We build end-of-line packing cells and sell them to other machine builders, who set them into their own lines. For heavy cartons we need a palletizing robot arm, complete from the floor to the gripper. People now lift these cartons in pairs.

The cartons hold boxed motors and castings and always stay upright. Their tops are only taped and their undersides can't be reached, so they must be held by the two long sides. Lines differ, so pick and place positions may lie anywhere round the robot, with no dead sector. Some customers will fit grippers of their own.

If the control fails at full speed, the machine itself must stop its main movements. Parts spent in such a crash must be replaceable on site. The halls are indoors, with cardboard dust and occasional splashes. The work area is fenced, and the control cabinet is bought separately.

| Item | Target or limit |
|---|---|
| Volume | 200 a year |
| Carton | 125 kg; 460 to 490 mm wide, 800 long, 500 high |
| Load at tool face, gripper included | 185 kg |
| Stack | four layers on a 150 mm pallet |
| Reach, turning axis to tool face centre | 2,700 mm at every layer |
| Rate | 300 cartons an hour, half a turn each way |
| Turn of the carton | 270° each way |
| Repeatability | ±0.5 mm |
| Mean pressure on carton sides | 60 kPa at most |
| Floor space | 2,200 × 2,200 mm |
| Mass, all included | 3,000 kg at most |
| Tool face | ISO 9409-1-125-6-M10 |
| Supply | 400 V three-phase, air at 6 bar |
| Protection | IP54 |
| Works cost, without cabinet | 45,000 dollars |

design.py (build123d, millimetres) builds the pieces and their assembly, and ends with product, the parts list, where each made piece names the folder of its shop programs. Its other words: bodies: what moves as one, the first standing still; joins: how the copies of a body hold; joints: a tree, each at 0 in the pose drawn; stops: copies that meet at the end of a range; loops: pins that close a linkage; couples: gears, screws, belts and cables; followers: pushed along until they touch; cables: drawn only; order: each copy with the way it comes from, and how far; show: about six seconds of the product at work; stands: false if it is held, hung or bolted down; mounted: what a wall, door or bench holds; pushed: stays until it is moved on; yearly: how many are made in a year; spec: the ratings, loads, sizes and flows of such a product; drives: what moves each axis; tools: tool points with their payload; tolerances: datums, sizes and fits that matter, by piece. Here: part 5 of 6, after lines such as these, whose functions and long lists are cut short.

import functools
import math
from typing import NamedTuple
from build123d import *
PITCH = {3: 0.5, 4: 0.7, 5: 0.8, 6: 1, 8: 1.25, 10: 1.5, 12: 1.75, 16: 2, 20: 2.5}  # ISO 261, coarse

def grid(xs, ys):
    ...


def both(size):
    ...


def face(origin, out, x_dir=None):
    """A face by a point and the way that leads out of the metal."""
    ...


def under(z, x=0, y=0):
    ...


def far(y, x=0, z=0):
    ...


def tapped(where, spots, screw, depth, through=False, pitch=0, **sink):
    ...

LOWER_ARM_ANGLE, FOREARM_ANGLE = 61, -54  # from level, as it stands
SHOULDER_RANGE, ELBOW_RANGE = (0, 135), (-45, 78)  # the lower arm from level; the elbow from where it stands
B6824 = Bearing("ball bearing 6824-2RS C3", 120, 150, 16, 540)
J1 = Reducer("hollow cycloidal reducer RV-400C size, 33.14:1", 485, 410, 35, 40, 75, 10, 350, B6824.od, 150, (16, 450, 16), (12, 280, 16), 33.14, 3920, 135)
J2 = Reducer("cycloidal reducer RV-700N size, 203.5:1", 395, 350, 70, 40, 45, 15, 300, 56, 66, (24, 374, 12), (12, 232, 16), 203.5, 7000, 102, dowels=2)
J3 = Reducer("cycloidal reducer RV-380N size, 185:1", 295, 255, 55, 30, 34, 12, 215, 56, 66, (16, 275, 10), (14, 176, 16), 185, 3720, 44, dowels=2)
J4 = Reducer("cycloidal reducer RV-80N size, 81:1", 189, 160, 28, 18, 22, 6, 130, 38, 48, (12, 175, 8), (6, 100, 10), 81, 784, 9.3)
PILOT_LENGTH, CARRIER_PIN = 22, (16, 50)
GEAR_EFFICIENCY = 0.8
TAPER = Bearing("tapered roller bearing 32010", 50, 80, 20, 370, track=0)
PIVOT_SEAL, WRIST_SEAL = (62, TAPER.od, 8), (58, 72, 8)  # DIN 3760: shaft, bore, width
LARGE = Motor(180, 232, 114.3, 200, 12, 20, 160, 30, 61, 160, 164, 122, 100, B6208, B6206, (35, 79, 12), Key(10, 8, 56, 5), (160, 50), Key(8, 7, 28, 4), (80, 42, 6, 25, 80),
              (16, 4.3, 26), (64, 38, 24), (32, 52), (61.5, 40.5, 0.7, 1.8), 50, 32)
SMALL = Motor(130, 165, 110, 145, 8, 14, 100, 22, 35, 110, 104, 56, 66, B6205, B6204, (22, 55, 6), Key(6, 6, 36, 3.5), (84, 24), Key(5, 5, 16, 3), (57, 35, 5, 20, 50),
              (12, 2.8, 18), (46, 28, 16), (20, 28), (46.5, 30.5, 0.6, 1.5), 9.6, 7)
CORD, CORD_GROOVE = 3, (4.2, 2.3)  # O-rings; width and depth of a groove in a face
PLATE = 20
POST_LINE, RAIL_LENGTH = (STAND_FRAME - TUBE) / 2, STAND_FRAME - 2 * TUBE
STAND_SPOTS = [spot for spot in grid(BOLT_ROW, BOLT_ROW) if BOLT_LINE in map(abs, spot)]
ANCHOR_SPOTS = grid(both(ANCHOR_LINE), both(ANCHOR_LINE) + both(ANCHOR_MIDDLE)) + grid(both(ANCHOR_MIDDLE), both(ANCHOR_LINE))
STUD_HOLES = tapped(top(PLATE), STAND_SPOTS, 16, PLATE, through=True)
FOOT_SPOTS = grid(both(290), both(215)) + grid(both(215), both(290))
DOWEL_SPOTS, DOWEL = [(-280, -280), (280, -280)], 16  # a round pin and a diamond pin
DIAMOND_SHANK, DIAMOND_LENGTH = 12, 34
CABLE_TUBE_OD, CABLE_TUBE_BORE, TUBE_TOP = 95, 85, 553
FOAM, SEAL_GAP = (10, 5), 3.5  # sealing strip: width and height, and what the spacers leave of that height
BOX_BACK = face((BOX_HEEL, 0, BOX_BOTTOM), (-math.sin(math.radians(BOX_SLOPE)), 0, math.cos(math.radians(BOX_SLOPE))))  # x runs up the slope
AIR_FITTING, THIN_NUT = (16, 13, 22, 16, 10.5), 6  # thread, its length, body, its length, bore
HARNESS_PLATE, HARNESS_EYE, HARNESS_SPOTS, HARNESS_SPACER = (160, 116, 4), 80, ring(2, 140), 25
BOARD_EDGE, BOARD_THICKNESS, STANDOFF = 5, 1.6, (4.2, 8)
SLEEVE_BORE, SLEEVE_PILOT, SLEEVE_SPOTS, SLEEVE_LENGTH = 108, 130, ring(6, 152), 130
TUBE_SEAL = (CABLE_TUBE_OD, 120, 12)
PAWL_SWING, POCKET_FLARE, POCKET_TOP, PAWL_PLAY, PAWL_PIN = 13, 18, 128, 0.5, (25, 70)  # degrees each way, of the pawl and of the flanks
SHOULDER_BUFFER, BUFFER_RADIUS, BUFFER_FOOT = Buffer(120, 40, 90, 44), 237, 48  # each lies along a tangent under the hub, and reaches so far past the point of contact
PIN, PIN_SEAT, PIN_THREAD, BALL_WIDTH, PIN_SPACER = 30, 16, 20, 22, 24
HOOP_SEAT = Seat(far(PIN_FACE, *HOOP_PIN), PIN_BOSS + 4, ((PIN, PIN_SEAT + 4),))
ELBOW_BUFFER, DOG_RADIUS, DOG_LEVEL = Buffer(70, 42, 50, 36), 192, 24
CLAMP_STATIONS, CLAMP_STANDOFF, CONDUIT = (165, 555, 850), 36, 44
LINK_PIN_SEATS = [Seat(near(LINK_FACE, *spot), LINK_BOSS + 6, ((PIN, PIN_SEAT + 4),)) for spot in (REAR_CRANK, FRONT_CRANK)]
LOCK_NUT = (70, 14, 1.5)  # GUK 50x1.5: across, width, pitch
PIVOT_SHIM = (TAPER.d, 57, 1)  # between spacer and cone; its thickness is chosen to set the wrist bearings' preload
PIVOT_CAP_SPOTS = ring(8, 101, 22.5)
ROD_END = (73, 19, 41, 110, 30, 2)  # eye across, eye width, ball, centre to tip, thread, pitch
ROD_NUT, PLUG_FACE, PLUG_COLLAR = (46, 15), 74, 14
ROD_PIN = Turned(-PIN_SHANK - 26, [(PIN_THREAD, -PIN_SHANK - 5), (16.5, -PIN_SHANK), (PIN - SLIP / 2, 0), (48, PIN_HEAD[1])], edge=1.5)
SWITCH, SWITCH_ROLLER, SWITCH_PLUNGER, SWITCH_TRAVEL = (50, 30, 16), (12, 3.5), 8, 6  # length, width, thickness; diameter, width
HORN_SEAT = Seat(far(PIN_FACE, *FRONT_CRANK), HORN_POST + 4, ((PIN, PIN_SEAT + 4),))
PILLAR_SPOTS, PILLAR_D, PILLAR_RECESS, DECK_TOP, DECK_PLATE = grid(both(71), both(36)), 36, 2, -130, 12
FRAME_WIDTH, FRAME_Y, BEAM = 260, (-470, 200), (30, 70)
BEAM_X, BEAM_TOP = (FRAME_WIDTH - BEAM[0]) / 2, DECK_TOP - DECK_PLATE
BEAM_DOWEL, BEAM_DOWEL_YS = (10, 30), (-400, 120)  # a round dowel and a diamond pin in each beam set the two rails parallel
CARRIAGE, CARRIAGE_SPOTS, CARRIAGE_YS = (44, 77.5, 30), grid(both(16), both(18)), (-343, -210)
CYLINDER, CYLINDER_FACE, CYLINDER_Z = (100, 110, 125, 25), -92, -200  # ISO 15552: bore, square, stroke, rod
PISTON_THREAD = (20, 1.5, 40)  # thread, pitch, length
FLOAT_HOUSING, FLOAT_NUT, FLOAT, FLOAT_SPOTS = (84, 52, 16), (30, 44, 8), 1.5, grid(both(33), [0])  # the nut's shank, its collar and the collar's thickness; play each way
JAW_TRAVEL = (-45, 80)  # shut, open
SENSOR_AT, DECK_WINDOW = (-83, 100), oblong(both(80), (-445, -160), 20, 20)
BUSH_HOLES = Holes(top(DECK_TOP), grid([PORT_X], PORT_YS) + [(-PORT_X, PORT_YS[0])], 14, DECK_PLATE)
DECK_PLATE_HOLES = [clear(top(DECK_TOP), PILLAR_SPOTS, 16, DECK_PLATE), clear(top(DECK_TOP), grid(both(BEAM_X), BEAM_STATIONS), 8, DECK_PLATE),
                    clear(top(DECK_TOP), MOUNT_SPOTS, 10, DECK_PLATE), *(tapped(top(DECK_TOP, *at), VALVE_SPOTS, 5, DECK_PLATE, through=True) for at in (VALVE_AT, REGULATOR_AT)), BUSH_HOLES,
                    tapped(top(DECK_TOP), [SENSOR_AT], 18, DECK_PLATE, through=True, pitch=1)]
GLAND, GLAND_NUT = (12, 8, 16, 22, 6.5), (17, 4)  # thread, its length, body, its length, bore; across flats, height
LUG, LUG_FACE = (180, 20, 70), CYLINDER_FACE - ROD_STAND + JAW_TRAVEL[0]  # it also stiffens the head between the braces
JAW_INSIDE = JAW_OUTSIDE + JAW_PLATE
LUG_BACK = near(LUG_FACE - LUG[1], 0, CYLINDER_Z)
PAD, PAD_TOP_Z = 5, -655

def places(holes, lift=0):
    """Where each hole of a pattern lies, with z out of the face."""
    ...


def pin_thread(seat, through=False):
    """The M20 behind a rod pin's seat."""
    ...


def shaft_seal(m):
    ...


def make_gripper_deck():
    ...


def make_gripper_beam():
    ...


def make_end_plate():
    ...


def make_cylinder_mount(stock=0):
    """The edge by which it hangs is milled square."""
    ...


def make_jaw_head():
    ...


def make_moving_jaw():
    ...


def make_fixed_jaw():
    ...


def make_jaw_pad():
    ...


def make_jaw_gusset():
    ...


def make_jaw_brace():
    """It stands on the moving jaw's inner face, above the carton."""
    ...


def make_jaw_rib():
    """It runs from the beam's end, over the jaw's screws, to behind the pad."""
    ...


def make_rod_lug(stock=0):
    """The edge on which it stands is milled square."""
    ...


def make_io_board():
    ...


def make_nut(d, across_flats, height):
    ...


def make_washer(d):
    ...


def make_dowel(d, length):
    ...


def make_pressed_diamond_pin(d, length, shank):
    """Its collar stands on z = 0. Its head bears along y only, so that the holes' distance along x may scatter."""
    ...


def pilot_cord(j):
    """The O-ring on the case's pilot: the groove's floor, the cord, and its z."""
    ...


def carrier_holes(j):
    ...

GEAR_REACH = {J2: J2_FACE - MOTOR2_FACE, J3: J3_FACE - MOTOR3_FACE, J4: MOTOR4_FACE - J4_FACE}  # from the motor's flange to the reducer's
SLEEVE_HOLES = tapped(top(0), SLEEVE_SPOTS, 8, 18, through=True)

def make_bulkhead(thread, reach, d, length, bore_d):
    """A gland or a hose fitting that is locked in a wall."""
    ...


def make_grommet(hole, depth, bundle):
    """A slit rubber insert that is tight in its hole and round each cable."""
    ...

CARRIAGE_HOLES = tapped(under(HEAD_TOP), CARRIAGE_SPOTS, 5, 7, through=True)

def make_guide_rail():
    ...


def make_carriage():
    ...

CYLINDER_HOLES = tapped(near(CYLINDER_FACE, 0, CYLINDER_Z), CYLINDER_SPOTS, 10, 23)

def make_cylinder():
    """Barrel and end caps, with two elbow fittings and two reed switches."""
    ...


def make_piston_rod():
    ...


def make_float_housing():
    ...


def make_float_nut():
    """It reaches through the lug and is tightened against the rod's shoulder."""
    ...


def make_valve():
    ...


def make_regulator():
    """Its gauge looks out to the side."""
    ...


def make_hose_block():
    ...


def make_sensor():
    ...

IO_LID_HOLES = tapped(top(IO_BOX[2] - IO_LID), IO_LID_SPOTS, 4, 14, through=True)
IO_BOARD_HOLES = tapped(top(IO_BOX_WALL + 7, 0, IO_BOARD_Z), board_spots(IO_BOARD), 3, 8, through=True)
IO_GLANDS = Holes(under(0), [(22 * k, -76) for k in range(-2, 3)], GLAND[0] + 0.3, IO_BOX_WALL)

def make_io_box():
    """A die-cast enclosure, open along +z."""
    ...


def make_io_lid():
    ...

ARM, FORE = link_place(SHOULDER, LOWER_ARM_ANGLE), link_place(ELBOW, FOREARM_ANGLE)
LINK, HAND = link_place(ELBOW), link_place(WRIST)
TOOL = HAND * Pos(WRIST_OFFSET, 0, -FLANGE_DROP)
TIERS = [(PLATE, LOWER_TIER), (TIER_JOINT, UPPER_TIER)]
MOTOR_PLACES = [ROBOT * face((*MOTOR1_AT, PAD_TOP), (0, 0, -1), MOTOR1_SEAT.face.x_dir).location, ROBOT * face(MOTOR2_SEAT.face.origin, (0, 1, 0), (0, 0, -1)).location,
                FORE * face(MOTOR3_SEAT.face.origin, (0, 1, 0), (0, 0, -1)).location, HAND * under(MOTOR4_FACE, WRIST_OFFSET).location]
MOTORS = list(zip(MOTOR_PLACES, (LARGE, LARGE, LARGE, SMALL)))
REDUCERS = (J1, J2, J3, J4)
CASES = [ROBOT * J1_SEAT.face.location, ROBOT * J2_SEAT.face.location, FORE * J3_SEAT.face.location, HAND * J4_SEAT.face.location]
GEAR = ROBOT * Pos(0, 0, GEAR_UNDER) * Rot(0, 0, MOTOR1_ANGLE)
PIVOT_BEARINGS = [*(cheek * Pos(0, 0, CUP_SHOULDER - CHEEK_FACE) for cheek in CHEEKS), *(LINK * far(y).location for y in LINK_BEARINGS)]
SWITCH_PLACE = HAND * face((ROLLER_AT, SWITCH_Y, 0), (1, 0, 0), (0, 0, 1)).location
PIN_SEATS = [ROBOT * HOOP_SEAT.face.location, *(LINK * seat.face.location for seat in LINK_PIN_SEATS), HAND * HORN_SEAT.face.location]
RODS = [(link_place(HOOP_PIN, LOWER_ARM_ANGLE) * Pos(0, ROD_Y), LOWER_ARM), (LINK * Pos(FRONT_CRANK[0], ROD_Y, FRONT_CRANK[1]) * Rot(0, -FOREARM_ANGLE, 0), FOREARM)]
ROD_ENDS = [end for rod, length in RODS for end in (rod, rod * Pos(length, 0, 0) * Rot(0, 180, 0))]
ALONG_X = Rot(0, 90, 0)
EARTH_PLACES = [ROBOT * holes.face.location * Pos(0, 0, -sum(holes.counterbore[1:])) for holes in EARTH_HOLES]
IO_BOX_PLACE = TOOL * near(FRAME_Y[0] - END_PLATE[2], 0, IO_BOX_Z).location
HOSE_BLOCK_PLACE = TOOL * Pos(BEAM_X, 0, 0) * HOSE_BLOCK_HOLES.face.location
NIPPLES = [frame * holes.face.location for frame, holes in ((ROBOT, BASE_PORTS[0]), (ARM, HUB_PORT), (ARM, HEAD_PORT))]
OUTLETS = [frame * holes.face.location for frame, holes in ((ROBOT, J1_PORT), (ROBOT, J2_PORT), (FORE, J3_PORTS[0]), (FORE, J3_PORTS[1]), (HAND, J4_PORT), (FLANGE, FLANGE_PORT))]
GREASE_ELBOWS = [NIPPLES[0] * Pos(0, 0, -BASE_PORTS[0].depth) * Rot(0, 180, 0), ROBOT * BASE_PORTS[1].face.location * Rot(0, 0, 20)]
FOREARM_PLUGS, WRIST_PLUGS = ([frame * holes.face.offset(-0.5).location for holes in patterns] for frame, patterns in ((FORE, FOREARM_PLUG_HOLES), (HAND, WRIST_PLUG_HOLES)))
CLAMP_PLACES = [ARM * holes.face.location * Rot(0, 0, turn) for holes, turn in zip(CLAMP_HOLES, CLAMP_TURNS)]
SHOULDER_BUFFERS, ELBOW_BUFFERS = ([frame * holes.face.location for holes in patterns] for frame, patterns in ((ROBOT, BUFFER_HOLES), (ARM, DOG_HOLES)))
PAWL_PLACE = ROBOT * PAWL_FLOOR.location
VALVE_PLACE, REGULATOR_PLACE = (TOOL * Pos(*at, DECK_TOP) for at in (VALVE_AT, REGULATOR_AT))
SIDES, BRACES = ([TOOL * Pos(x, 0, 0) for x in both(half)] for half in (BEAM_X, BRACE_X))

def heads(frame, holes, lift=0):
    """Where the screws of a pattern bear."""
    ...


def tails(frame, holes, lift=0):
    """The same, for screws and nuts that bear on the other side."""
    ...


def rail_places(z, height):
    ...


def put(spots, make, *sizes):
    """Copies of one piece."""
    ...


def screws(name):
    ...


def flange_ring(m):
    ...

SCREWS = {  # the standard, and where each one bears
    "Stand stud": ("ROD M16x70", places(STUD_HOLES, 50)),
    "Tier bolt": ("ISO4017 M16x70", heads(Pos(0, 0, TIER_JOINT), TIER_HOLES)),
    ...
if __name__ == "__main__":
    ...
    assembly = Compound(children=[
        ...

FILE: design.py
        *put(tails(TOOL, DECK_PLATE_HOLES[0]), make_washer, 16),  # Pillar washer
        *screws("Pillar foot screw"),  # Pillar foot screw
        TOOL * make_gripper_deck(),  # Gripper deck-1
        *put(heads(TOOL, BUSH_HOLES), make_grommet, BUSH_HOLES.d, DECK_PLATE, [(8, (0, 0))]),  # Deck grommet
        *put(SIDES, make_gripper_beam),  # Gripper beam
        *screws("Beam screw"),  # Beam screw
        *put([side * Pos(0, BEAM_DOWEL_YS[0], DECK_TOP - BEAM_DOWEL[1]) for side in SIDES], make_dowel, *BEAM_DOWEL),  # Beam dowel
        *put([side * face((0, BEAM_DOWEL_YS[1], BEAM_TOP), (0, 0, -1), (0, 1, 0)).location for side in SIDES], make_pressed_diamond_pin, *BEAM_DOWEL, DECK_PLATE),  # Beam diamond pin
        *put(SIDES, make_guide_rail),  # Guide rail
        *screws("Rail screw"),  # Rail screw
        *put([side * Pos(0, y) for side in SIDES for y in CARRIAGE_YS], make_carriage),  # Carriage
        TOOL * make_end_plate(),  # Gripper end plate-1
        *screws("End plate screw"),  # End plate screw
        TOOL * make_cylinder_mount(),  # Cylinder mount-1
        *screws("Cylinder mount screw"),  # Cylinder mount screw
        TOOL * make_cylinder(),  # Clamp cylinder-1
        TOOL * far(LUG_FACE, 0, CYLINDER_Z).location * make_piston_rod(),  # Piston rod-1
        *screws("Cylinder screw"),  # Cylinder screw
        TOOL * LUG_BACK.location * make_float_nut(),  # Piston rod nut-1
        TOOL * LUG_BACK.location * make_float_housing(),  # Floating coupling-1
        *screws("Floating coupling screw"),  # Floating coupling screw
        TOOL * make_rod_lug(),  # Rod lug-1
        *screws("Lug screw"),  # Lug screw
        TOOL * make_jaw_head(),  # Jaw head-1
        *screws("Carriage screw"),  # Carriage screw
        TOOL * make_moving_jaw(),  # Moving jaw-1
        *screws("Moving jaw screw"),  # Moving jaw screw
        *put(SIDES, make_jaw_gusset),  # Jaw gusset
        *screws("Gusset top screw"),  # Gusset top screw
        *screws("Gusset side screw"),  # Gusset side screw
        *put(BRACES, make_jaw_brace),  # Jaw brace
        *screws("Brace top screw"),  # Brace top screw
        *screws("Brace front screw"),  # Brace front screw
        *screws("Brace back screw"),  # Brace back screw
        TOOL * make_fixed_jaw(),  # Fixed jaw-1
        *screws("Fixed jaw screw"),  # Fixed jaw screw
        *put(SIDES, make_jaw_rib),  # Jaw rib
        *screws("Rib screw"),  # Rib screw
        *put([TOOL * Pos(0, y) for y in (JAW_INSIDE, FRAME_Y[1] - PAD)], make_jaw_pad),  # Jaw pad
        VALVE_PLACE * make_valve(),  # Clamp valve-1
        *screws("Valve screw"),  # Valve screw
        REGULATOR_PLACE * make_regulator(),  # Clamp regulator-1
        *screws("Regulator screw"),  # Regulator screw
        HOSE_BLOCK_PLACE * make_hose_block(),  # Hose coupling-1
        *screws("Coupling screw"),  # Coupling screw
        TOOL * Pos(*SENSOR_AT, DECK_TOP) * make_sensor(),  # Carton sensor-1
        IO_BOX_PLACE * make_io_box(),  # Terminal box-1
        *screws("Terminal box screw"),  # Terminal box screw
        *put(heads(IO_BOX_PLACE, IO_GLANDS), make_bulkhead, *GLAND),  # Cable gland
        *put(tails(IO_BOX_PLACE, IO_GLANDS), make_nut, GLAND[0], *GLAND_NUT),  # Cable gland nut
        IO_BOX_PLACE * IO_BOARD_HOLES.face.location * make_io_board(),  # Gripper board-1
        *screws("Gripper board screw"),  # Gripper board screw
        IO_BOX_PLACE * IO_LID_HOLES.face.location * make_io_lid(),  # Terminal box lid-1
        *screws("Lid screw"),  # Lid screw
    ])


# ================================================================ the product

YELLOW, STAND_YELLOW, FLOOR_YELLOW, BLACK, GREY = "#e9a820 paint", "#dc9a0c paint", "#cdb040 paint", "#1b1b1d paint", "#b9bcb8 paint"
STEEL, IRON, LIGHT, CHROME_MOLY = "mild steel S235", "cast iron", "aluminium 6061-T6", "alloy steel 42CrMo4"
LIGHT_CAST = "aluminium A356"
ANODISED, BLACK_PLASTIC, BLACK_RUBBER = "anodised aluminium", "#1b1b1d plastic", "black rubber"


def point(place, *spot):
    return [round(size, 3) for size in (place * Pos(*spot)).position]


def heading(place, *way):
    """A direction of a frame; its z axis if none is given."""
    return [round(size, 5) for size in ((place * Pos(*way or (0, 0, 1))).position - place.position).normalized()]


def made(folder, material, finish, **more):
    return {"folder": folder, "material": material, "finish": finish, **more}


def bought(name, finish, material, grams, *threads):
    return {"bought": name, "finish": finish, "material": material, "grams": round(grams), **({"threads": list(threads)} if threads else {})}


def thread(male, d, pitch, start, end, axis=Pos()):
    return {"male": male, "d": d, "pitch": pitch, "from": point(axis, 0, 0, start), "to": point(axis, 0, 0, end)}


def threads(*patterns):
    return [thread(False, holes.d, holes.pitch, 0, -holes.depth, place) for holes in patterns for place in places(holes)]


def copies(name, *span):
    """All of a piece's screws; else the first so many, or those from one number to another."""
    first, last = (1, *(span or [len(SCREWS[name][1])]))[-2:]
    return [f"{name}-{k}" for k in range(first, last + 1)]


def o_ring(d, cord):
    return {"bought": f"ORING {d:g}x{cord}", "finish": BLACK_RUBBER, "material": "rubber NBR"}


def reducer_pieces(axis, j, finish, gear_grams):
    """One bought unit; its cranks, pins and lip seal aren't drawn, and the discs go round with the carrier without their wobble"""
    part = lambda share, look, *cut: bought(j.name, look, "steel", 1000 * j.kg * share, *cut)
    return {f"{axis} reducer case": part(0.34, finish), f"{axis} reducer carrier": part(0.42, "blackened steel", *threads(carrier_holes(j))),
            f"{axis} main bearing": part(0.045, "steel"), f"{axis} cycloid disc": part(0.065, "steel"),
            f"{axis} input gear": bought(j.name, "steel", "steel", gear_grams, *(threads(SLEEVE_HOLES) if j is J1 else [])),
            f"{axis} O-ring": o_ring(*pilot_cord(j)[:2]), f"{axis} carrier O-ring": o_ring(j.cord, CORD)}


def bearing_pieces(inner, outer, b):
    return {inner: bought(b.name, "steel", "bearing steel 100Cr6", 0.35 * b.grams), outer: bought(b.name, "steel", "bearing steel 100Cr6", 0.65 * b.grams)}


def pressed_diamond_pin(d, length, grams):
    return bought(f"hardened and ground diamond locating pin {d}x{length} with a collar and a press-fit shank", "steel", "steel", grams)


def lip_seal(d, od, width):
    return bought(f"shaft seal DIN 3760 A {d}x{od}x{width}", BLACK_RUBBER, "rubber NBR", od / 4)


def motor_pieces(name, m, kw, grams):
    folder = name.lower().replace(" ", "_")
    kit = f"frameless servo motor {m.bore} mm, 400 V {kw} kW {m.amps} A, {m.torque} N m, {round(m.top_rpm, -2):.0f} rpm at most, with thermistor"
    brake = f"spring-applied holding brake 24 V {round(1.6 * m.torque)} N m"
    plug = f"motor power connector M{m.socket[0]}, keyed, 630 V {80 if m is LARGE else 30} A"
    return {f"{name} front shield": made(f"{folder}_front_shield", IRON if m is LARGE else LIGHT, BLACK), f"{name} frame": made(f"{folder}_frame", "aluminium 6063-T6", BLACK),
            f"{name} rear shield": made(f"{folder}_rear_shield", LIGHT, BLACK), f"{name} brake cover": made(f"{folder}_cover", LIGHT, BLACK),
            f"{name} shaft": made(f"{folder}_shaft", CHROME_MOLY, "steel"), f"{name} bearing retainer": made(f"{folder}_retainer", STEEL, "blackened steel"),
            f"{name} lead bush": bought(f"silicone lead bush for a hole of {m.leads[0]}", BLACK_RUBBER, "silicone", 1),
            f"{name} stator": bought(kit, "copper", "steel", grams[0]), f"{name} rotor": bought(kit, "steel", "steel", grams[1]),
            **bearing_pieces(f"{name} front bearing inner", f"{name} front bearing outer", m.front), **bearing_pieces(f"{name} rear bearing inner", f"{name} rear bearing outer", m.rear),
            f"{name} shaft seal": lip_seal(*shaft_seal(m)), f"{name} O-ring": o_ring(*flange_ring(m)),
            f"{name} bearing spring": {**bought("disc spring for ball bearings {}x{}x{}, free height {}".format(*m.spring), "blackened steel", "spring steel", m.spring[0] / 8), "flexible": True},
            f"{name} brake": bought(brake, "zinc steel", "steel", 0.92 * grams[2]), **{f"{name} brake {part}": bought(brake, "steel", "steel", share * grams[2]) for part, share in (("disc", 0.05), ("hub", 0.03))},
            **{f"{name} {part}": bought("parallel key DIN 6885 A {}x{}x{}".format(*key), "steel", "steel C45", math.prod(key[:3]) / 135) for part, key in (("key", m.key), ("brake key", m.brake_key))},
            f"{name} power socket": bought(f"{plug}, socket in a flanged housing with gasket", BLACK, "aluminium", 2 * m.terminal[0], thread(True, m.socket[0], 1.5, m.terminal[2] + 5, m.terminal[2] + m.socket[1] // 2)),
            f"{name} power plug": bought(f"{plug}, angled plug", BLACK_PLASTIC, "zinc", 5 * m.socket[1], thread(False, m.socket[0], 1.5, 5, 5 + 0.45 * m.socket[1]))}


ROD_END_UNIT, CYLINDER_UNIT = "rod end ISO 12240-4 size 30, male M30x2, sealed", f"air cylinder ISO 15552 {CYLINDER[0]} x {CYLINDER[2]}, double-acting, with two 24 V reed switches"
GUIDE_UNIT, INLET_UNIT = "linear guide size 20, rail with two carriages", "heavy-duty connector size 16 B with four clip-in modules, each for one power cable or two screened signal inserts, keyed, with earth contact, 500 V 80 A"
ENCODER_UNIT, IO_BOX_UNIT = "multi-turn absolute encoder 23 bit, 5 V", "die-cast enclosure 125 x 200 x 38, IP65"
FLOAT_UNIT = f"flanged floating coupling for a piston rod M20x1.5, 8 kN, {FLOAT} mm and 0.5 degrees each way"
SWITCH_UNIT = "safety limit switch with a sprung cross-roller plunger, two positively opening contacts at 2 mm, 24 V 1.5 A, IP67, with its cable"
BRIGHT_SCREWS, DARK_SCREWS = ("Stand stud", "Base bolt"), ("Rib screw", "Pawl screw")

PIECES = {
    **{name: {"bought": kind, "finish": "zinc steel" if name in BRIGHT_SCREWS or kind.startswith(("ISO10642", "ISO7380")) and name not in DARK_SCREWS else "blackened steel"}
       for name, (kind, _) in SCREWS.items()},
    "Pillar top screw": bought("countersunk socket screw ISO 10642 M16x40, 10.9", "zinc steel", "steel", 75, thread(True, 16, PITCH[16], -9, -40)),
    "Floor plate": made("floor_plate", STEEL, FLOOR_YELLOW, threads=threads(STUD_HOLES)),
    "Floor anchor": bought("chemical anchor M20x260 with washer and nut", "zinc steel", "steel", 210),
    "Stand washer": {"bought": "ISO7089 M16"}, "Stand nut": {"bought": "ISO4032 M16"}, "Tier nut": {"bought": "ISO4032 M16", "finish": "blackened steel"},
    "Tier plate": made("tier_plate", STEEL, STAND_YELLOW),
    "Top plate": made("top_plate", STEEL, STAND_YELLOW),
    "Lower post": made("lower_post", STEEL, STAND_YELLOW),
    "Upper post": made("upper_post", STEEL, STAND_YELLOW),
    "Stand rail": made("stand_rail", STEEL, STAND_YELLOW),
    "Base dowel": {"bought": f"ISO2338 {DOWEL}x{2 * PLATE}"}, "Base washer": {"bought": "ISO7089 M20"},
    "Base diamond pin": bought(f"ground diamond locating pin {DOWEL} with a threaded shank M{DIAMOND_SHANK}", "steel", "steel", 50, thread(True, DIAMOND_SHANK, PITCH[DIAMOND_SHANK], 3 - PLATE, -DIAMOND_LENGTH)),
    "Diamond pin nut": {"bought": f"ISO4032 M{DIAMOND_SHANK}"},
    "Base": made("base", IRON, BLACK),
    "Cable tube": made("cable_tube", "steel C45", "steel"),
    "Cable tube V-ring": bought(f"V-ring seal for a shaft of {CABLE_TUBE_OD}", BLACK_RUBBER, "rubber NBR", 18),
    "Grease elbow": bought("elbow fitting M10x1 for a 6 mm grease hose", "zinc steel", "steel", 28, thread(True, 10, 1, 0, -8)),
    "Connector box hood": made("box_hood", STEEL, BLACK),
    "Connector box back": made("box_back", STEEL, BLACK),
    "Connector box flange": made("box_flange", STEEL, BLACK),
    "Hatch lid": made("hatch_lid", STEEL, BLACK),
    **{name: bought("self-adhesive closed-cell EPDM foam strip {}x{}".format(*FOAM), BLACK_RUBBER, "foam", grams) for name, grams in (("Connector box seal", 6), ("Hatch seal", 4))},
    **{name: bought(f"spacer sleeve M{screw} {2 * screw}x{length}", "zinc steel", "steel", grams)
       for name, screw, length, grams in (("Connector box spacer", 8, SEAL_GAP, 4), ("Hatch spacer", 4, SEAL_GAP, 1), ("Harness spacer", 6, HARNESS_SPACER, 15))},
    "Earth lug": bought("crimped ring lug M8, tinned", "nickel", "copper", 10),
    "Harness plate": made("harness_plate", STEEL, BLACK),
    "Harness grommet": bought(f"slit strain-relief grommet {HARNESS_EYE} mm for eleven cables", BLACK_RUBBER, "rubber NBR", 75),
    "Base socket": bought(INLET_UNIT, BLACK, "aluminium", 230), "Base plug": bought(INLET_UNIT, BLACK, "aluminium", 380),
    "Air inlet": bought("bulkhead push-in fitting 10 mm, M16x1.5", "nickel", "brass", 35, thread(True, AIR_FITTING[0], 1.5, 0, -AIR_FITTING[1])),
    "Air inlet nut": bought("lock nut M16x1.5", "nickel", "brass", 12, thread(False, AIR_FITTING[0], 1.5, 0, THIN_NUT)),
    "Board standoff": {"bought": f"STANDOFF M3x{STANDOFF[1]}"},
    "Battery board": made("battery_board", "FR4", "green"),
    "Encoder battery": bought("lithium thionyl chloride primary battery pack 3.6 V 5.2 Ah, fused, in its holder", BLACK_PLASTIC, "ABS", 60),
    **reducer_pieces("J1", J1, BLACK, 6400), **reducer_pieces("J2", J2, YELLOW, 2200), **reducer_pieces("J3", J3, YELLOW, 1800), **reducer_pieces("J4", J4, "blackened steel", 450),
    **bearing_pieces("J1 input bearing inner", "J1 input bearing outer", B6824._replace(name=J1.name)),
    "J2 carrier washer": {"bought": "ISO7089 M16"}, "J3 carrier washer": {"bought": "ISO7089 M16"}, "Carrier diamond pin": pressed_diamond_pin(*CARRIER_PIN, 71),
    "Centre gear": made("centre_gear", CHROME_MOLY, "steel"),
    "Pinion": made("pinion", CHROME_MOLY, "steel"),
    "Pinion washer": made("pinion_washer", "steel C45", "steel"),
    **bearing_pieces("Gear bearing inner", "Gear bearing outer", B6824),
    "Cable tube seal": lip_seal(*TUBE_SEAL),
    "Swivel body": made("swivel_body", "ductile iron", YELLOW),
    "Hoop": made("hoop", IRON, YELLOW, threads=threads(pin_thread(HOOP_SEAT))),
    "Conduit bracket": made("conduit_bracket", STEEL, BLACK),
    "Conduit fitting": bought(f"half of a divisible flange fitting for slit conduit {CONDUIT} mm", BLACK_PLASTIC, "PA6", 28),
    "Stop pawl": made("stop_pawl", "structural steel S355", BLACK),
    "Pawl cover": made("pawl_cover", STEEL, BLACK),
    "Pawl pin": bought("hardened dowel pin ISO 8734 {}x{}".format(*PAWL_PIN), "steel", "steel", 265),
    **{name: bought("polyurethane stop block {}x{}x{}, 90 Shore A, on a steel plate".format(*b), BLACK_RUBBER, "TPU", grams)
       for name, b, grams in (("Shoulder buffer", SHOULDER_BUFFER, 620), ("Elbow buffer", ELBOW_BUFFER, 250))},
    "Grease nipple": bought("grease nipple DIN 71412 A M10x1", "zinc steel", "steel", 9, thread(True, 10, 1, 0, -9)),
    "Grease plug": bought("screw plug DIN 906 M10x1", "zinc steel", "steel", 6, thread(True, 10, 1, 0, -12)),
    "Lower arm": made("lower_arm", LIGHT_CAST, YELLOW),
    "Hub cover": made("hub_cover", STEEL, YELLOW),
    "Head cover": made("head_cover", STEEL, YELLOW),
    "Core cover": made("core_cover", STEEL, YELLOW),
    "Conduit clamp": bought(f"hinged conduit clamp {CONDUIT} mm on an M10 stud", BLACK_PLASTIC, "PA6", 70, thread(True, 10, 1.5, 0, -14)),
    "Forearm": made("forearm", LIGHT_CAST, YELLOW),
    **{name: bought("screw plug DIN 906 M8x1", YELLOW, "steel", 3, thread(True, 8, 1, 0, -8)) for name in ("Forearm plug", "Wrist plug")},
    **{name: bought("divisible flanged conduit elbow with two side glands and slit seals", "#3a3a3c plastic", "PA6", grams) for name, grams in (("Conduit junction", 130), ("Conduit junction lid", 90))},
    "Forearm grommet": bought("slit strain-relief grommet 50 mm for four cables", BLACK_RUBBER, "rubber NBR", 24),
    "Air outlet": bought("self-sealing elbow air coupling M12x1.5", "nickel", "brass", 50, thread(True, 12, 1.5, 0, -11)),
    "Elbow stub": made("elbow_stub", CHROME_MOLY, "steel"),
    "Elbow link": made("elbow_link", LIGHT_CAST, YELLOW, threads=threads(*(pin_thread(seat, True) for seat in LINK_PIN_SEATS))),
    **{name: bought("self-locking shaft nut GUK M50x1.5", "steel", "steel", 170, thread(False, TAPER.d, LOCK_NUT[2], 0, LOCK_NUT[1])) for name in ("Link lock nut", "Wrist lock nut")},
    **bearing_pieces("Pivot bearing cone", "Pivot bearing cup", TAPER),
    "Pivot seal": lip_seal(*PIVOT_SEAL), "Wrist seal": lip_seal(*WRIST_SEAL),
    "Pivot shim": bought("bearing shim ring {}x{}x{}".format(*PIVOT_SHIM), "steel", "steel", 6),
    "Pivot cap": made("pivot_cap", "steel C45", YELLOW),
    "Rear rod tube": made("rear_rod_tube", STEEL, BLACK),
    "Front rod tube": made("front_rod_tube", STEEL, BLACK),
    "Rod plug": made("rod_plug", STEEL, BLACK),
    "Rod lock nut": bought("thin nut ISO 8675 M30x2", "zinc steel", "steel", 130, thread(False, *ROD_END[4:], 0, ROD_NUT[1])),
    "Rod end": bought(ROD_END_UNIT, "zinc steel", "steel", 850, thread(True, *ROD_END[4:], 52, ROD_END[3], ALONG_X)), "Rod end ball": bought(ROD_END_UNIT, "chrome", "steel", 110),
    "Rod spacer": made("rod_spacer", "steel C45", "blackened steel"),
    "Rod pin": made("rod_pin", CHROME_MOLY, "blackened steel", threads=[thread(True, PIN_THREAD, PITCH[PIN_THREAD], ROD_PIN.outside[0][1], ROD_PIN.start)]),
    "Wrist housing": made("wrist_housing", LIGHT_CAST, YELLOW, threads=threads(pin_thread(HORN_SEAT))),
    "Wrist shaft": made("wrist_shaft", CHROME_MOLY, "steel"),
    "Wrist spacer": made("wrist_spacer", "steel C45", "steel"),
    "Limit cam": made("limit_cam", STEEL, "blackened steel"),
    "Limit switch": bought(SWITCH_UNIT, BLACK, "zinc", 110), "Limit switch plunger": bought(SWITCH_UNIT, "steel", "steel", 15),
    "Hose clip": bought("hose ring 20 mm, foot with a brass M6 insert", BLACK_PLASTIC, "PA6", 8, *threads(tapped(under(0), [(0, 0)], 6, 10))),
    "Tool flange": made("tool_flange", "steel C45", "blackened steel"),
    **motor_pieces("Motor", LARGE, 10, (13100, 5500, 6000)), **motor_pieces("Wrist motor", SMALL, 2.2, (2900, 1050, 750)),
    "Encoder": bought(ENCODER_UNIT, BLACK_PLASTIC, "PBT-GF30", 45), "Encoder disc": bought(ENCODER_UNIT, "steel", "steel", 12),
    "Encoder cap": made("encoder_cap", LIGHT, BLACK),
    "Signal socket": bought("signal socket M12, 8 pins, keyed", "nickel", "brass", 14, thread(True, 12, 1, 0, -7), thread(True, 12, 1, 5, 13)),
    "Signal plug": bought("angled signal plug M12, 8 pins, keyed", BLACK_PLASTIC, "PA6", 25, thread(False, 12, 1, 5, 13.5)),
    "Gripper adapter": made("gripper_adapter", LIGHT, ANODISED),
    "Tool pin": {"bought": "ISO2338 10x24"},
    "Gripper pillar": made("pillar", LIGHT, ANODISED), "Pillar washer": {"bought": "ISO7089 M16"},
    "Gripper deck": made("gripper_deck", LIGHT, ANODISED),
    "Deck grommet": bought(f"rubber grommet {BUSH_HOLES.d} mm", BLACK_RUBBER, "rubber NBR", 3),
    "Gripper beam": made("gripper_beam", LIGHT, ANODISED), "Beam dowel": {"bought": "ISO2338 {}x{}".format(*BEAM_DOWEL)}, "Beam diamond pin": pressed_diamond_pin(*BEAM_DOWEL, 18),
    "Guide rail": bought(GUIDE_UNIT, "steel", "steel", 780), "Carriage": bought(GUIDE_UNIT, "steel", "steel", 300, *threads(CARRIAGE_HOLES)),
    "Gripper end plate": made("end_plate", LIGHT, ANODISED),
    "Cylinder mount": made("cylinder_mount", LIGHT, ANODISED),
    "Clamp cylinder": bought(CYLINDER_UNIT, ANODISED, "aluminium", 3700, *threads(CYLINDER_HOLES)),
    "Piston rod": bought(CYLINDER_UNIT, "chrome", "steel", 1450, thread(True, *PISTON_THREAD[:2], 0, -PISTON_THREAD[2])),
    "Piston rod nut": bought(FLOAT_UNIT, "zinc steel", "steel", 180, thread(False, *PISTON_THREAD[:2], -LUG[1], PISTON_THREAD[2] - LUG[1] + 5)), "Floating coupling": bought(FLOAT_UNIT, "zinc steel", "steel", 340),
    "Rod lug": made("rod_lug", LIGHT, ANODISED),
    "Jaw head": made("jaw_head", LIGHT, ANODISED),
    "Moving jaw": made("moving_jaw", LIGHT, ANODISED),
    "Jaw gusset": made("jaw_gusset", LIGHT, ANODISED),
    "Jaw brace": made("jaw_brace", LIGHT, ANODISED),
    "Fixed jaw": made("fixed_jaw", LIGHT, ANODISED),
    "Jaw rib": made("jaw_rib", LIGHT, ANODISED),
    "Jaw pad": made("jaw_pad", "rubber NR", BLACK_RUBBER),
    "Clamp valve": bought("5/2 impulse solenoid valve 24 V 2 W with pilot check valve, pressure switch and silencers", "#d8d8d4 paint", "aluminium", 420),
    "Clamp regulator": bought("air pressure regulator 0.5 to 7 bar with gauge", "nickel", "aluminium", 280),

    "Hose coupling": bought("tool coupling block for air and signals", "#3a3a3c paint", "aluminium", 260),
    "Carton sensor": bought("diffuse photoelectric sensor M18x1, 24 V PNP", "nickel", "brass", 45, thread(True, 18, 1, 0, -36)),
    "Terminal box": bought(IO_BOX_UNIT, GREY, "aluminium", 400, *threads(IO_LID_HOLES, IO_BOARD_HOLES)), "Terminal box lid": bought(IO_BOX_UNIT, GREY, "aluminium", 260),
    "Cable gland": bought("cable gland M12x1.5, 3 to 6.5 mm", "nickel", "brass", 12, thread(True, GLAND[0], 1.5, 0, -GLAND[1])),
    "Cable gland nut": bought("lock nut M12x1.5", "nickel", "brass", 4, thread(False, GLAND[0], 1.5, 0, GLAND_NUT[1])),
    "Gripper board": made("io_board", "FR4", "green"),
}

# ---------------------------------------------------------------- what moves as one


def motor_copy(k, part):
    """A piece of motor k (0 to 3)."""
    return f"Motor {part}-{k + 1}" if k < 3 else f"Wrist motor {part}-1"


def motor_screws(k, part, each):
    return copies(f"Motor {part}", each * k + 1, each * (k + 1)) if k < 3 else copies(f"Wrist motor {part}")


def motor_housing(k):
    parts = ("front shield", "frame", "rear shield", "brake cover", "stator", "front bearing outer", "rear bearing outer", "bearing spring", "shaft seal", "O-ring", "brake", "power socket", "power plug",
             "bearing retainer", "lead bush")
    return [*(motor_copy(k, part) for part in parts), *motor_screws(k, "brake screw", 3), *(copy for end in ("front", "rear", "mounting") for copy in motor_screws(k, f"{end} screw", 4)),
            *(f"{name}-{k + 1}" for name in ("Encoder", "Encoder cap", "Signal socket", "Signal plug")),
            *copies("Encoder screw", 2 * k + 1, 2 * k + 2), *copies("Encoder cap screw", 3 * k + 1, 3 * k + 3),
            *copies("Bearing retainer screw", 3 * k + 1, 3 * k + 3), *copies("Power socket screw", 4 * k + 1, 4 * k + 4)]


def motor_rotor(k):
    parts = ("shaft", "rotor", "front bearing inner", "rear bearing inner", "brake disc", "brake hub", "key", "brake key", "shaft screw")
    return [*(motor_copy(k, part) for part in parts), f"Encoder disc-{k + 1}", f"Encoder disc screw-{k + 1}", *([f"J{k + 1} input gear-1"] if k else ["Pinion-1", "Pinion washer-1"])]


def grease_plugs(k):
    """Axis 3 has two, so that one always lies high."""
    return copies("Grease plug", k + 1 + (k > 2), k + 1 + (k > 1))


FLANGE_PLUG = f"Grease plug-{len(OUTLETS)}"  # flush, so that nothing stands in the centring bore; a nipple takes its place for greasing


def reducer_case(k):
    j = f"J{k + 1}"
    return [f"{j} reducer case-1", *copies(f"{j} main bearing", 2), f"{j} O-ring-1", *copies(f"{j} case screw"), *grease_plugs(k)]


def reducer_carrier(k):
    j = f"J{k + 1}"
    return [f"{j} reducer carrier-1", *copies(f"{j} cycloid disc", 2), *copies(f"{j} carrier screw"), f"{j} carrier O-ring-1", f"Grease nipple-{k + 1}" if k < 3 else FLANGE_PLUG]


def carrier_washers(k):
    return copies(f"J{k + 1} carrier washer", REDUCERS[k].hub_screws[0])


def rod_copies(k, tube):
    return [f"{tube}-1", *(copy for name in ("Rod plug", "Rod lock nut", "Rod end") for copy in copies(name, 2 * k + 1, 2 * k + 2))]


def rod_pivots(*numbers):
    return [f"{name}-{k}" for k in numbers for name in ("Rod pin", "Rod spacer", "Rod end ball")]


def cap_screws(first, last):
    """The numbers of the screws from one pivot cap to another."""
    return len(PIVOT_CAP_SPOTS) * (first - 1) + 1, len(PIVOT_CAP_SPOTS) * last


def ones(*names):
    return [f"{name}-1" for name in names]


def all_of(*names):
    return [copy for name in names for copy in copies(name)]


BEAM_PINS = [*copies("Beam dowel", 2), *copies("Beam diamond pin", 2)]
BODIES = {
    "stand": ["Floor plate-1", "Base-1"],
    "swivel": [*ones("Swivel body", "Hoop", "Conduit bracket", "Gear bearing outer", "Cable tube seal"), *copies("Conduit fitting", 2),
               "Harness plate-2", "Harness grommet-2", *copies("Harness spacer", 2), *copies("Shoulder buffer", 2),
               *all_of("Hoop screw", "Shoulder buffer screw", "Bracket screw", "Conduit fitting screw", "Deck harness screw"), *reducer_case(0), *reducer_case(1), *motor_housing(0), *motor_housing(1), *rod_pivots(1)],
    "pawl": ones("Stop pawl"),
    "centre gear": [*ones("Centre gear", "J1 input gear", "Gear bearing inner", "J1 input bearing inner"), *copies("Centre gear screw")],
    "lower arm": [*ones("Lower arm", "Hub cover", "Head cover", "Core cover", "Elbow stub", "Link lock nut"), *all_of("Arm cover screw", "Stub screw", "Elbow buffer screw"), *copies("Core cover screw", 4),
                  *copies("Carrier diamond pin", 2), *copies("Elbow buffer", 2), *copies("Conduit clamp", 3), *copies("Pivot bearing cone", 3, 4),
                  *reducer_carrier(1), *reducer_carrier(2), *carrier_washers(1), *carrier_washers(2)],
    "forearm": [*ones("Forearm", "Conduit junction", "Conduit junction lid", "Forearm grommet", "Wrist shaft", "Wrist lock nut", "Limit cam"), "Core cover-2", *copies("Core cover screw", 5, 8), *copies("Junction screw"), *copies("Air outlet", 2),
                *copies("Forearm plug", len(FOREARM_PLUGS)), *copies("Pivot bearing cone", 2), *copies("Wrist spacer", 2), *copies("Pivot shim", 2), *copies("Limit cam screw"), *reducer_case(2), *motor_housing(2)],
    "elbow link": ["Elbow link-1", *copies("Pivot bearing cup", 3, 4), "Pivot seal-1", "Pivot cap-3", *copies("Pivot cap screw", *cap_screws(3, 3)), *rod_pivots(2, 3)],
    "rear rod": rod_copies(0, "Rear rod tube"),
    "front rod": rod_copies(1, "Front rod tube"),
    "wrist": [*ones("Wrist housing", "Hose clip", "Hose clip screw", "Limit switch"), *copies("Pivot bearing cup", 2), *copies("Wrist seal", 2), *copies("Pivot cap", 2), *copies("Pivot cap screw", *cap_screws(1, 2)),
              *copies("Limit switch screw"), *copies("Wrist plug", len(WRIST_PLUGS)), *rod_pivots(4), *reducer_case(3), *motor_housing(3)],
    "limit plunger": ones("Limit switch plunger"),
    "gripper": [*ones("Tool flange", "Gripper adapter", "Tool pin", "Gripper deck", "Gripper end plate", "Cylinder mount", "Clamp cylinder", "Fixed jaw", "Clamp valve", "Hose coupling",
                      "Clamp regulator", "Carton sensor", "Terminal box", "Terminal box lid", "Gripper board"), *reducer_carrier(3),
                *copies("Gripper pillar", 4), *copies("Pillar washer", 4), *copies("Gripper beam", 2), *copies("Guide rail", 2), *copies("Jaw rib", 2), "Jaw pad-2",
                *BEAM_PINS, *copies("Deck grommet", 3), *copies("Cable gland", 5), *copies("Cable gland nut", 5),
                *all_of("Tool screw", "Pillar top screw", "Pillar foot screw", "Beam screw", "Rail screw", "End plate screw", "Cylinder mount screw", "Cylinder screw", "Fixed jaw screw",
                        "Rib screw", "Valve screw", "Regulator screw", "Coupling screw", "Terminal box screw", "Gripper board screw", "Lid screw")],
    "jaw": [*ones("Moving jaw", "Jaw head", "Jaw pad", "Rod lug", "Piston rod", "Piston rod nut", "Floating coupling"), *copies("Carriage", 4), *copies("Jaw gusset", 2), *copies("Jaw brace", 2),
            *all_of("Lug screw", "Floating coupling screw", "Carriage screw", "Moving jaw screw", "Gusset top screw", "Gusset side screw", "Brace top screw", "Brace front screw", "Brace back screw")],
    **{f"{axis} rotor": motor_rotor(k) for k, axis in enumerate(("swivel", "shoulder", "elbow", "flange"))},
}


def touching_posts(rail):
    """The two posts, of its tier's four, between which a rail lies."""
    middle = (rail * Pos(0, 0, RAIL_LENGTH / 2)).position
    return sorted(range(4), key=lambda k: math.dist(grid(both(POST_LINE), both(POST_LINE))[k], (middle.X, middle.Y)))[:2]


def tier_welds(tier, post, plates):
    """MAG fillet welds: all round the tubes' ends, and in stitches along the rails."""
    rails = copies("Stand rail", 8 * tier + 1, 8 * tier + 8)
    return [*([copy, plate, "weld"] for copy in copies(post, 4) for plate in plates), *([copy, plates[k // 4], "weld"] for k, copy in enumerate(rails)),
            *([copy, f"{post}-{k + 1}", "weld"] for copy, place in zip(rails, rail_places(*TIERS[tier])) for k in touching_posts(place))]


def motor_joins(k):
    """The frame is heated to take the stator. The front bearing, clamped by its retainer, locates the shaft. The rear one slides in its H7 seat against a disc spring."""
    pairs = [("stator", "frame"), ("rotor", "shaft"), ("front bearing inner", "shaft"), ("rear bearing inner", "shaft"), ("brake hub", "shaft"),
             ("front bearing outer", "front shield"), ("shaft seal", "front shield"), ("lead bush", "rear shield")]
    return [[motor_copy(k, a), motor_copy(k, b), "press"] for a, b in pairs]


JOINS = [
    *tier_welds(0, "Lower post", copies("Tier plate", 2)), *tier_welds(1, "Upper post", ["Tier plate-3", "Top plate-1"]),
    *([f"Connector box {a}-1", f"Connector box {b}-1", "weld"] for a, b in (("back", "hood"), ("flange", "hood"), ("flange", "back"))),
    *([copy, "Connector box back-1", "press"] for copy in copies("Board standoff", 4)),
    ["Connector box seal-1", "Base-1", "glue"], ["Hatch seal-1", "Hatch lid-1", "glue"],
    *([f"Harness grommet-{n}", f"Harness plate-{n}", "press"] for n in (1, 2)), *([copy, "Gripper deck-1", "press"] for copy in copies("Deck grommet", 3)),
    ["Base dowel-1", "Top plate-1", "press"], ["Pawl pin-1", "Base-1", "press"], *([copy, "Lower arm-1", "press"] for copy in copies("Carrier diamond pin", 2)),
    ["Cable tube-1", "Base-1", "press"], ["Cable tube seal-1", "Swivel body-1", "press"], ["Cable tube V-ring-1", "Cable tube-1", "press"],
    ["Gear bearing inner-1", "Centre gear-1", "press"],
    *(join for k in range(4) for join in motor_joins(k)),
    *([f"Rod plug-{k + 1}", ("Rear rod tube-1", "Front rod tube-1")[k // 2], "weld"] for k in range(4)),
    ["Forearm grommet-1", "Forearm-1", "press"],
    ["Pivot bearing cone-1", "Wrist shaft-1", "press"], *([copy, "Elbow stub-1", "press"] for copy in copies("Pivot bearing cone", 3, 4)),
    *([f"Pivot bearing cup-{k + 1}", ("Wrist housing-1", "Elbow link-1")[k // 2], "press"] for k in range(4)),
    ["Pivot seal-1", "Elbow link-1", "press"], *([copy, "Wrist housing-1", "press"] for copy in copies("Wrist seal", 2)),
    ["Tool pin-1", "Gripper adapter-1", "press"], *([copy, "Gripper deck-1", "press"] for copy in BEAM_PINS),
    ["Jaw pad-1", "Moving jaw-1", "glue"], ["Jaw pad-2", "Fixed jaw-1", "glue"],
]

# ---------------------------------------------------------------- joints and drives

UP, DOWN, NEAR, FAR, LEFT = [0, 0, 1], [0, 0, -1], [0, -1, 0], [0, 1, 0], [-1, 0, 0]


def hinge(name, on, moves, place, axis, **more):
    return {"name": name, "type": "hinge", "on": on, "moves": moves, "at": point(place), "axis": axis, **more}


# Each range is that of one axis alone. The controller also couples axes 2 and 3, so that the forearm stays between 24 above level
# and 115 below it; then the front parallelogram is never under 15 from flat. Just outside that, the limit switch at the wrist pivot opens the stop circuit.
# Just past its range, each of axes 1 to 3 meets a stop: the pawl, or a buffer.
JOINTS = [
    hinge("swivel", "stand", "swivel", CASES[0], UP, range=[-180, 180]),
    hinge("shoulder", "swivel", "lower arm", CASES[1], FAR, range=[LOWER_ARM_ANGLE - end for end in SHOULDER_RANGE[::-1]]),  # from 45 behind the upright to level
    hinge("elbow", "lower arm", "forearm", CASES[2], NEAR, range=list(ELBOW_RANGE)),  # from 20 between the arms until the front parallelogram is 15 from flat
    hinge("link pivot", "lower arm", "elbow link", PIVOT_BEARINGS[2], FAR),
    hinge("rear rod pivot", "swivel", "rear rod", ROD_ENDS[0], FAR),  # all four rod ends are balls, which only turn about their pins here
    hinge("wrist pivot", "forearm", "wrist", HAND, FAR),
    hinge("front rod pivot", "elbow link", "front rod", ROD_ENDS[2], FAR),
    hinge("flange", "wrist", "gripper", CASES[3], UP, range=[-360, 360]),
    {"name": "jaw", "type": "slide", "on": "gripper", "moves": "jaw", "at": point(TOOL, 0, LUG_FACE, CYLINDER_Z), "axis": NEAR, "range": list(JAW_TRAVEL)},
    hinge("centre gear", "swivel", "centre gear", GEAR, UP),
    hinge("pawl", "stand", "pawl", PAWL_PLACE, heading(PAWL_PLACE), range=[0, 2 * PAWL_SWING], holds_by="load"),
    {"name": "limit plunger", "type": "slide", "on": "wrist", "moves": "limit plunger", "at": point(SWITCH_PLACE), "axis": heading(SWITCH_PLACE), "range": [0, SWITCH_TRAVEL]},
    hinge("swivel rotor", "swivel", "swivel rotor", MOTOR_PLACES[0], UP),
    hinge("shoulder rotor", "swivel", "shoulder rotor", MOTOR_PLACES[1], FAR),
    hinge("elbow rotor", "forearm", "elbow rotor", MOTOR_PLACES[2], NEAR),
    hinge("flange rotor", "wrist", "flange rotor", MOTOR_PLACES[3], UP),
]


def geared(follows, drive, axis, ratio):
    return {"follows": follows, "drive": drive, "ratio": ratio, "between": [f"{axis} input gear-1", f"{axis} reducer carrier-1"], "unit": True}


def drive(k, joint, ratio, speed):
    """What the motor gives through its gearing, or what the reducer bears if that is less; both take 2.5 times their rating briefly.
    For the same life a reducer's rating goes with speed ** -0.3. The mean speed of a move is half the top speed, and there the motor has its rated power."""
    m = MOTORS[k][1]
    motor, reducer, mean_rpm = m.torque * ratio * GEAR_EFFICIENCY, REDUCERS[k].rated, speed / 2 / 6
    rated, peak = (int(round(torque, -1)) for torque in (min(motor, reducer * (15 / mean_rpm) ** 0.3), 2.5 * min(motor, reducer)))
    return {"joint": joint, "by": [motor_copy(k, "stator"), motor_copy(k, "rotor")], "rated": rated, "peak": peak, "speed": min(speed, int(6 * m.top_rpm / ratio)), "brake": True}


# The cylinder clamps by pulling. With rubber on cardboard (0.6) the jaws hold the rated carton threefold, and 2.1 times in a swing at full reach, which the controller holds to 100 degrees a second under load.
# The regulator keeps that force while the main falls from 6 bar, and is set lower for light cartons.
AIR_BAR = 4.5
CLAMP_FORCE = round(AIR_BAR / 10 * math.pi * (CYLINDER[0] ** 2 - CYLINDER[3] ** 2) / 4, -2)

# ---------------------------------------------------------------- order of assembly


def fit(names, way, travel):
    return {"put": [names] if isinstance(names, str) else names, "from": way, "travel": travel}


def first(*names):
    return {"put": list(names)}


def group(name, *steps):
    return {"group": name, "steps": list(steps)}


def number(copy):
    return int(copy.rsplit("-", 1)[1])


def straight_in(names, spots, travel=25):
    """Each copy comes along the axis of its place."""
    return [fit(copy, heading(spots[number(copy) - 1]), travel) for copy in names]


def screw_in(name, *span):
    """Screws that lie the same way go in at one step."""
    kind, spots = SCREWS[name]
    ways = {}
    for copy in copies(name, *span):
        ways.setdefault(tuple(heading(spots[number(copy) - 1])), []).append(copy)
    return [fit(names, list(way), int(kind.split("x")[1]) + 10) for way, names in ways.items()]


def tier_steps(tier, name, post, plates):
    rails = copies("Stand rail", 8 * tier + 1, 8 * tier + 8)
    return group(name, first(plates[0]), fit(copies(post, 4), UP, 20), *(fit(rails[k:k + 3:2], UP, TIERS[tier][1]) for k in (0, 1, 4, 5)), fit(plates[1], UP, 20))


def from_the_sides(name, spots, lift):
    """Fasteners round a square that has something above them: each comes in level from its own side."""
    sides = {}
    for copy, (x, y) in zip(copies(name, len(spots)), spots):
        sides.setdefault((math.copysign(300, x), 0) if abs(x) >= abs(y) else (0, math.copysign(300, y)), []).append(copy)
    return [{"put": names, "path": [[0, 0, lift], [*side, 0]]} for side, names in sides.items()]


def motor_steps(k):
    """The motor is built on the bench, with its gear, and then screwed to its seat."""
    (place, m), n = MOTORS[k], k + 1
    ahead, behind, side = heading(place), heading(place, 0, 0, -1), heading(place, 1, 0, 0)
    part = lambda *names: [motor_copy(k, name) for name in names]
    screwed = lambda name, each: screw_in(f"Motor {name}", each * k + 1, each * n) if k < 3 else screw_in(f"Wrist motor {name}")
    gear = [fit(f"J{n} input gear-1", ahead, 100)] if k else [fit("Pinion-1", ahead, 100), fit("Pinion washer-1", ahead, 20)]
    reach = GEAR_REACH[REDUCERS[k]] + REDUCERS[k].front if k else m.shaft[1]
    return [group(f"rotor {n}", first(*part("shaft")), fit(part("rotor"), behind, 260), fit(part("rear bearing inner", "rear bearing outer"), behind, 110)),
            group(f"stator {n}", first(*part("frame")), fit(part("stator"), ahead, m.frame + 10)),
            group(f"motor {n}", first(*part("front shield")), fit(part("front bearing inner", "front bearing outer"), behind, 30), fit(part("bearing retainer"), behind, 15),
                  *screw_in("Bearing retainer screw", 3 * n - 2, 3 * n), fit(f"@rotor {n}", behind, 130), fit(part("shaft seal"), ahead, 100), fit(f"@stator {n}", behind, 290), *screwed("front screw", 4),
                  fit(part("bearing spring"), behind, 110), fit(part("rear shield"), behind, 120), fit(part("lead bush"), side, 25), fit(part("brake key"), side, 90),
                  fit(part("brake", "brake disc", "brake hub"), behind, 90), *screwed("brake screw", 3), fit(part("brake cover"), behind, 90), *screwed("rear screw", 4),
                  fit([f"Encoder-{n}", f"Encoder disc-{n}"], behind, 30), *screw_in("Encoder screw", 2 * n - 1, 2 * n), *screw_in("Encoder disc screw", n, n),
                  fit(f"Encoder cap-{n}", behind, 40), *screw_in("Encoder cap screw", 3 * n - 2, 3 * n), fit([*part("power socket"), f"Signal socket-{n}"], side, 20),
                  *screw_in("Power socket screw", 4 * n - 3, 4 * n), fit(part("O-ring"), ahead, 100), fit(part("key"), side, 15), *gear, fit(part("shaft screw"), ahead, reach)),
            fit(f"@motor {n}", behind, reach + 50), *screwed("mounting screw", 4),
            {"put": part("power plug"), "path": [[way * m.socket[1] / 2 for way in side], [way * 120 for way in behind]]}, fit(f"Signal plug-{n}", side, 30)]


def reducer_steps(k, *more):
    """The reducer takes its O-ring, goes into its seat and is screwed there."""
    j, out = f"J{k + 1}", heading(CASES[k])
    unit = [f"{j} reducer case-1", f"{j} reducer carrier-1", *copies(f"{j} main bearing", 2), *copies(f"{j} cycloid disc", 2), *(ones("J1 input bearing inner", "J1 input bearing outer") if k == 0 else [])]
    return [group(f"{j} reducer", first(*unit), fit(f"{j} O-ring-1", heading(CASES[k], 0, 0, -1), 80), *more),
            fit(f"@{j} reducer", out, 160 if k == 0 else 100), *screw_in(f"{j} case screw"), fit(f"{j} carrier O-ring-1", out, 20),
            *straight_in(grease_plugs(k), OUTLETS)]


def pivot_bearing(n, way):
    return fit([f"Pivot bearing cone-{n}", f"Pivot bearing cup-{n}"], way, 60)


def cheek_steps(n, way):
    return [fit(f"Wrist seal-{n}", way, 60), fit(f"Wrist spacer-{n}", way, 70), fit(f"Pivot shim-{n}", way, 50), fit(f"Pivot bearing cup-{n}", way, 60)]


def rod_steps(k, name):
    """The plugs are clocked and welded in a jig that holds the centres to 0.1; the rod ends are then screwed in and locked."""
    numbers, aside = (2 * k + 1, 2 * k + 2), heading(RODS[k][0])
    out = lambda n: heading(ROD_ENDS[n - 1], -1, 0, 0)
    eyes = [group(f"rod end {n}", first(f"Rod end-{n}", f"Rod end ball-{n}"), fit(f"Rod lock nut-{n}", heading(ROD_ENDS[n - 1], 1, 0, 0), 70)) for n in numbers]
    return [*eyes, group(name, first(f"{name.capitalize()} tube-1"), *(fit(f"Rod plug-{n}", out(n), 45) for n in numbers), *(fit(f"@rod end {n}", out(n), 55) for n in numbers)),
            fit(f"@{name}", aside, 130), fit(copies("Rod spacer", *numbers), aside, 110), *(fit(f"Rod pin-{n}", heading(PIN_SEATS[n - 1]), 95) for n in numbers)]


OFF_BOX = heading(BOX_BACK.location)
ORDER = [
    first("Floor plate-1"), fit(copies("Floor anchor", len(ANCHOR_SPOTS)), UP, 40), *screw_in("Stand stud"),
    tier_steps(0, "lower tier", "Lower post", copies("Tier plate", 2)), fit("@lower tier", UP, 70),
    *from_the_sides("Stand washer", STAND_SPOTS, 40), *from_the_sides("Stand nut", STAND_SPOTS, 40),
    tier_steps(1, "upper tier", "Upper post", ["Tier plate-3", "Top plate-1"]), fit("@upper tier", UP, 20),
    *from_the_sides("Tier bolt", STAND_SPOTS, 80), *from_the_sides("Tier nut", STAND_SPOTS, -40),
    fit(ones("Base dowel", "Base diamond pin"), UP, 40), {"put": ["Diamond pin nut-1"], "path": [[0, 0, -150], [0, -400, 0]]},

    group("base", first("Base-1"), fit("Cable tube-1", DOWN, 570), *straight_in(copies("Grease elbow", 2), GREASE_ELBOWS, 12), *straight_in(["Grease nipple-1"], NIPPLES)),
    group("centre gear", first("J1 input gear-1"), fit("Centre gear-1", UP, 20), *screw_in("Centre gear screw"), fit(ones("Gear bearing inner", "Gear bearing outer"), UP, 30)),
    group("turntable", first("Swivel body-1"), *reducer_steps(0, fit("@centre gear", UP, SLEEVE_LENGTH)),
          fit("@base", DOWN, 340), *screw_in("J1 carrier screw"), fit("Cable tube seal-1", UP, 45), fit("Cable tube V-ring-1", UP, 20),
          *(fit(copy, heading(PAWL_PLACE), 80) for copy in ones("Pawl pin", "Stop pawl", "Pawl cover")), *screw_in("Pawl screw")),
    fit("@turntable", UP, 40), *from_the_sides("Base washer", FOOT_SPOTS, 15), *from_the_sides("Base bolt", FOOT_SPOTS, 70),
    *(fit(f"Earth lug-{k + 1}", heading(place), 20) for k, place in enumerate(EARTH_PLACES)), *screw_in("Earth screw"),
    group("base clamp", first("Harness plate-1"), fit("Harness grommet-1", [1, 0, 0], 20)), fit("@base clamp", LEFT, 20), *screw_in("Base harness screw"), fit("Connector box seal-1", LEFT, 25),
    group("connector box", first("Connector box back-1"), fit("Connector box hood-1", UP, 220), fit("Connector box flange-1", [1, 0, 0], 20), fit(copies("Board standoff", 4), DOWN, 15),
          fit("Battery board-1", UP, 210), *screw_in("Battery board screw"), fit("Encoder battery-1", UP, 210), *screw_in("Battery screw"),
          fit(copies("Base socket", 2), OFF_BOX, 25), *screw_in("Base socket screw"), fit("Air inlet-1", OFF_BOX, 25), fit("Air inlet nut-1", heading(BOX_BACK.location, 0, 0, -1), 20)),
    fit(copies("Connector box spacer", 4), LEFT, 10), fit("@connector box", LEFT, 30), *screw_in("Connector box screw"), fit(copies("Base plug", 2), OFF_BOX, 20),
    group("hatch", first("Hatch lid-1"), fit("Hatch seal-1", DOWN, 20)), fit(copies("Hatch spacer", 4), UP, 10), fit("@hatch", UP, 25), *screw_in("Hatch screw"),

    fit(copies("Harness spacer", 2), UP, 20), fit("Harness plate-2", UP, 20), *screw_in("Deck harness screw"), fit("Harness grommet-2", UP, 20),
    *straight_in(copies("Shoulder buffer", 2), SHOULDER_BUFFERS), *screw_in("Shoulder buffer screw"), fit("Hoop-1", UP, 20), *screw_in("Hoop screw"), fit("Conduit bracket-1", UP, 20), *screw_in("Bracket screw"),
    *(fit(f"Conduit fitting-{n}", [way, 0, 0], 40) for n, way in ((1, 1), (2, -1))), *screw_in("Conduit fitting screw"), *motor_steps(0),
    group("lower arm", first("Lower arm-1"), fit(copies("Carrier diamond pin", 2), NEAR, 80)),
    *reducer_steps(1), fit("@lower arm", FAR, 60), fit(carrier_washers(1), FAR, 70), *screw_in("J2 carrier screw"), *motor_steps(1),
    *straight_in(copies("Grease nipple", 2, 3), NIPPLES), *straight_in(copies("Elbow buffer", 2), ELBOW_BUFFERS), *screw_in("Elbow buffer screw"),

    group("forearm", first("Forearm-1"), *reducer_steps(2), fit("Core cover-2", FAR, 15), *screw_in("Core cover screw", 5, 8), fit("Forearm grommet-1", FAR, 20),
          *straight_in(copies("Forearm plug", len(FOREARM_PLUGS)), FOREARM_PLUGS), fit(copies("Air outlet", 2), heading(FORE), 20), *(fit(copy, NEAR, 20) for copy in ones("Conduit junction", "Conduit junction lid")), *screw_in("Junction screw")),
    fit("@forearm", NEAR, 50), fit(carrier_washers(2), FAR, 80), *screw_in("J3 carrier screw"), *motor_steps(2), fit("Elbow stub-1", FAR, 90), *screw_in("Stub screw"),
    fit(ones("Hub cover", "Head cover", "Core cover"), FAR, 160), *screw_in("Arm cover screw"), *screw_in("Core cover screw", 4),
    *straight_in(copies("Conduit clamp", 3), CLAMP_PLACES),
    group("elbow link", first("Elbow link-1"), pivot_bearing(3, NEAR), fit("Pivot seal-1", NEAR, 20)),
    fit("@elbow link", FAR, 90), pivot_bearing(4, FAR), fit("Link lock nut-1", FAR, 30), fit("Pivot cap-3", FAR, 25), *screw_in("Pivot cap screw", *cap_screws(3, 3)),
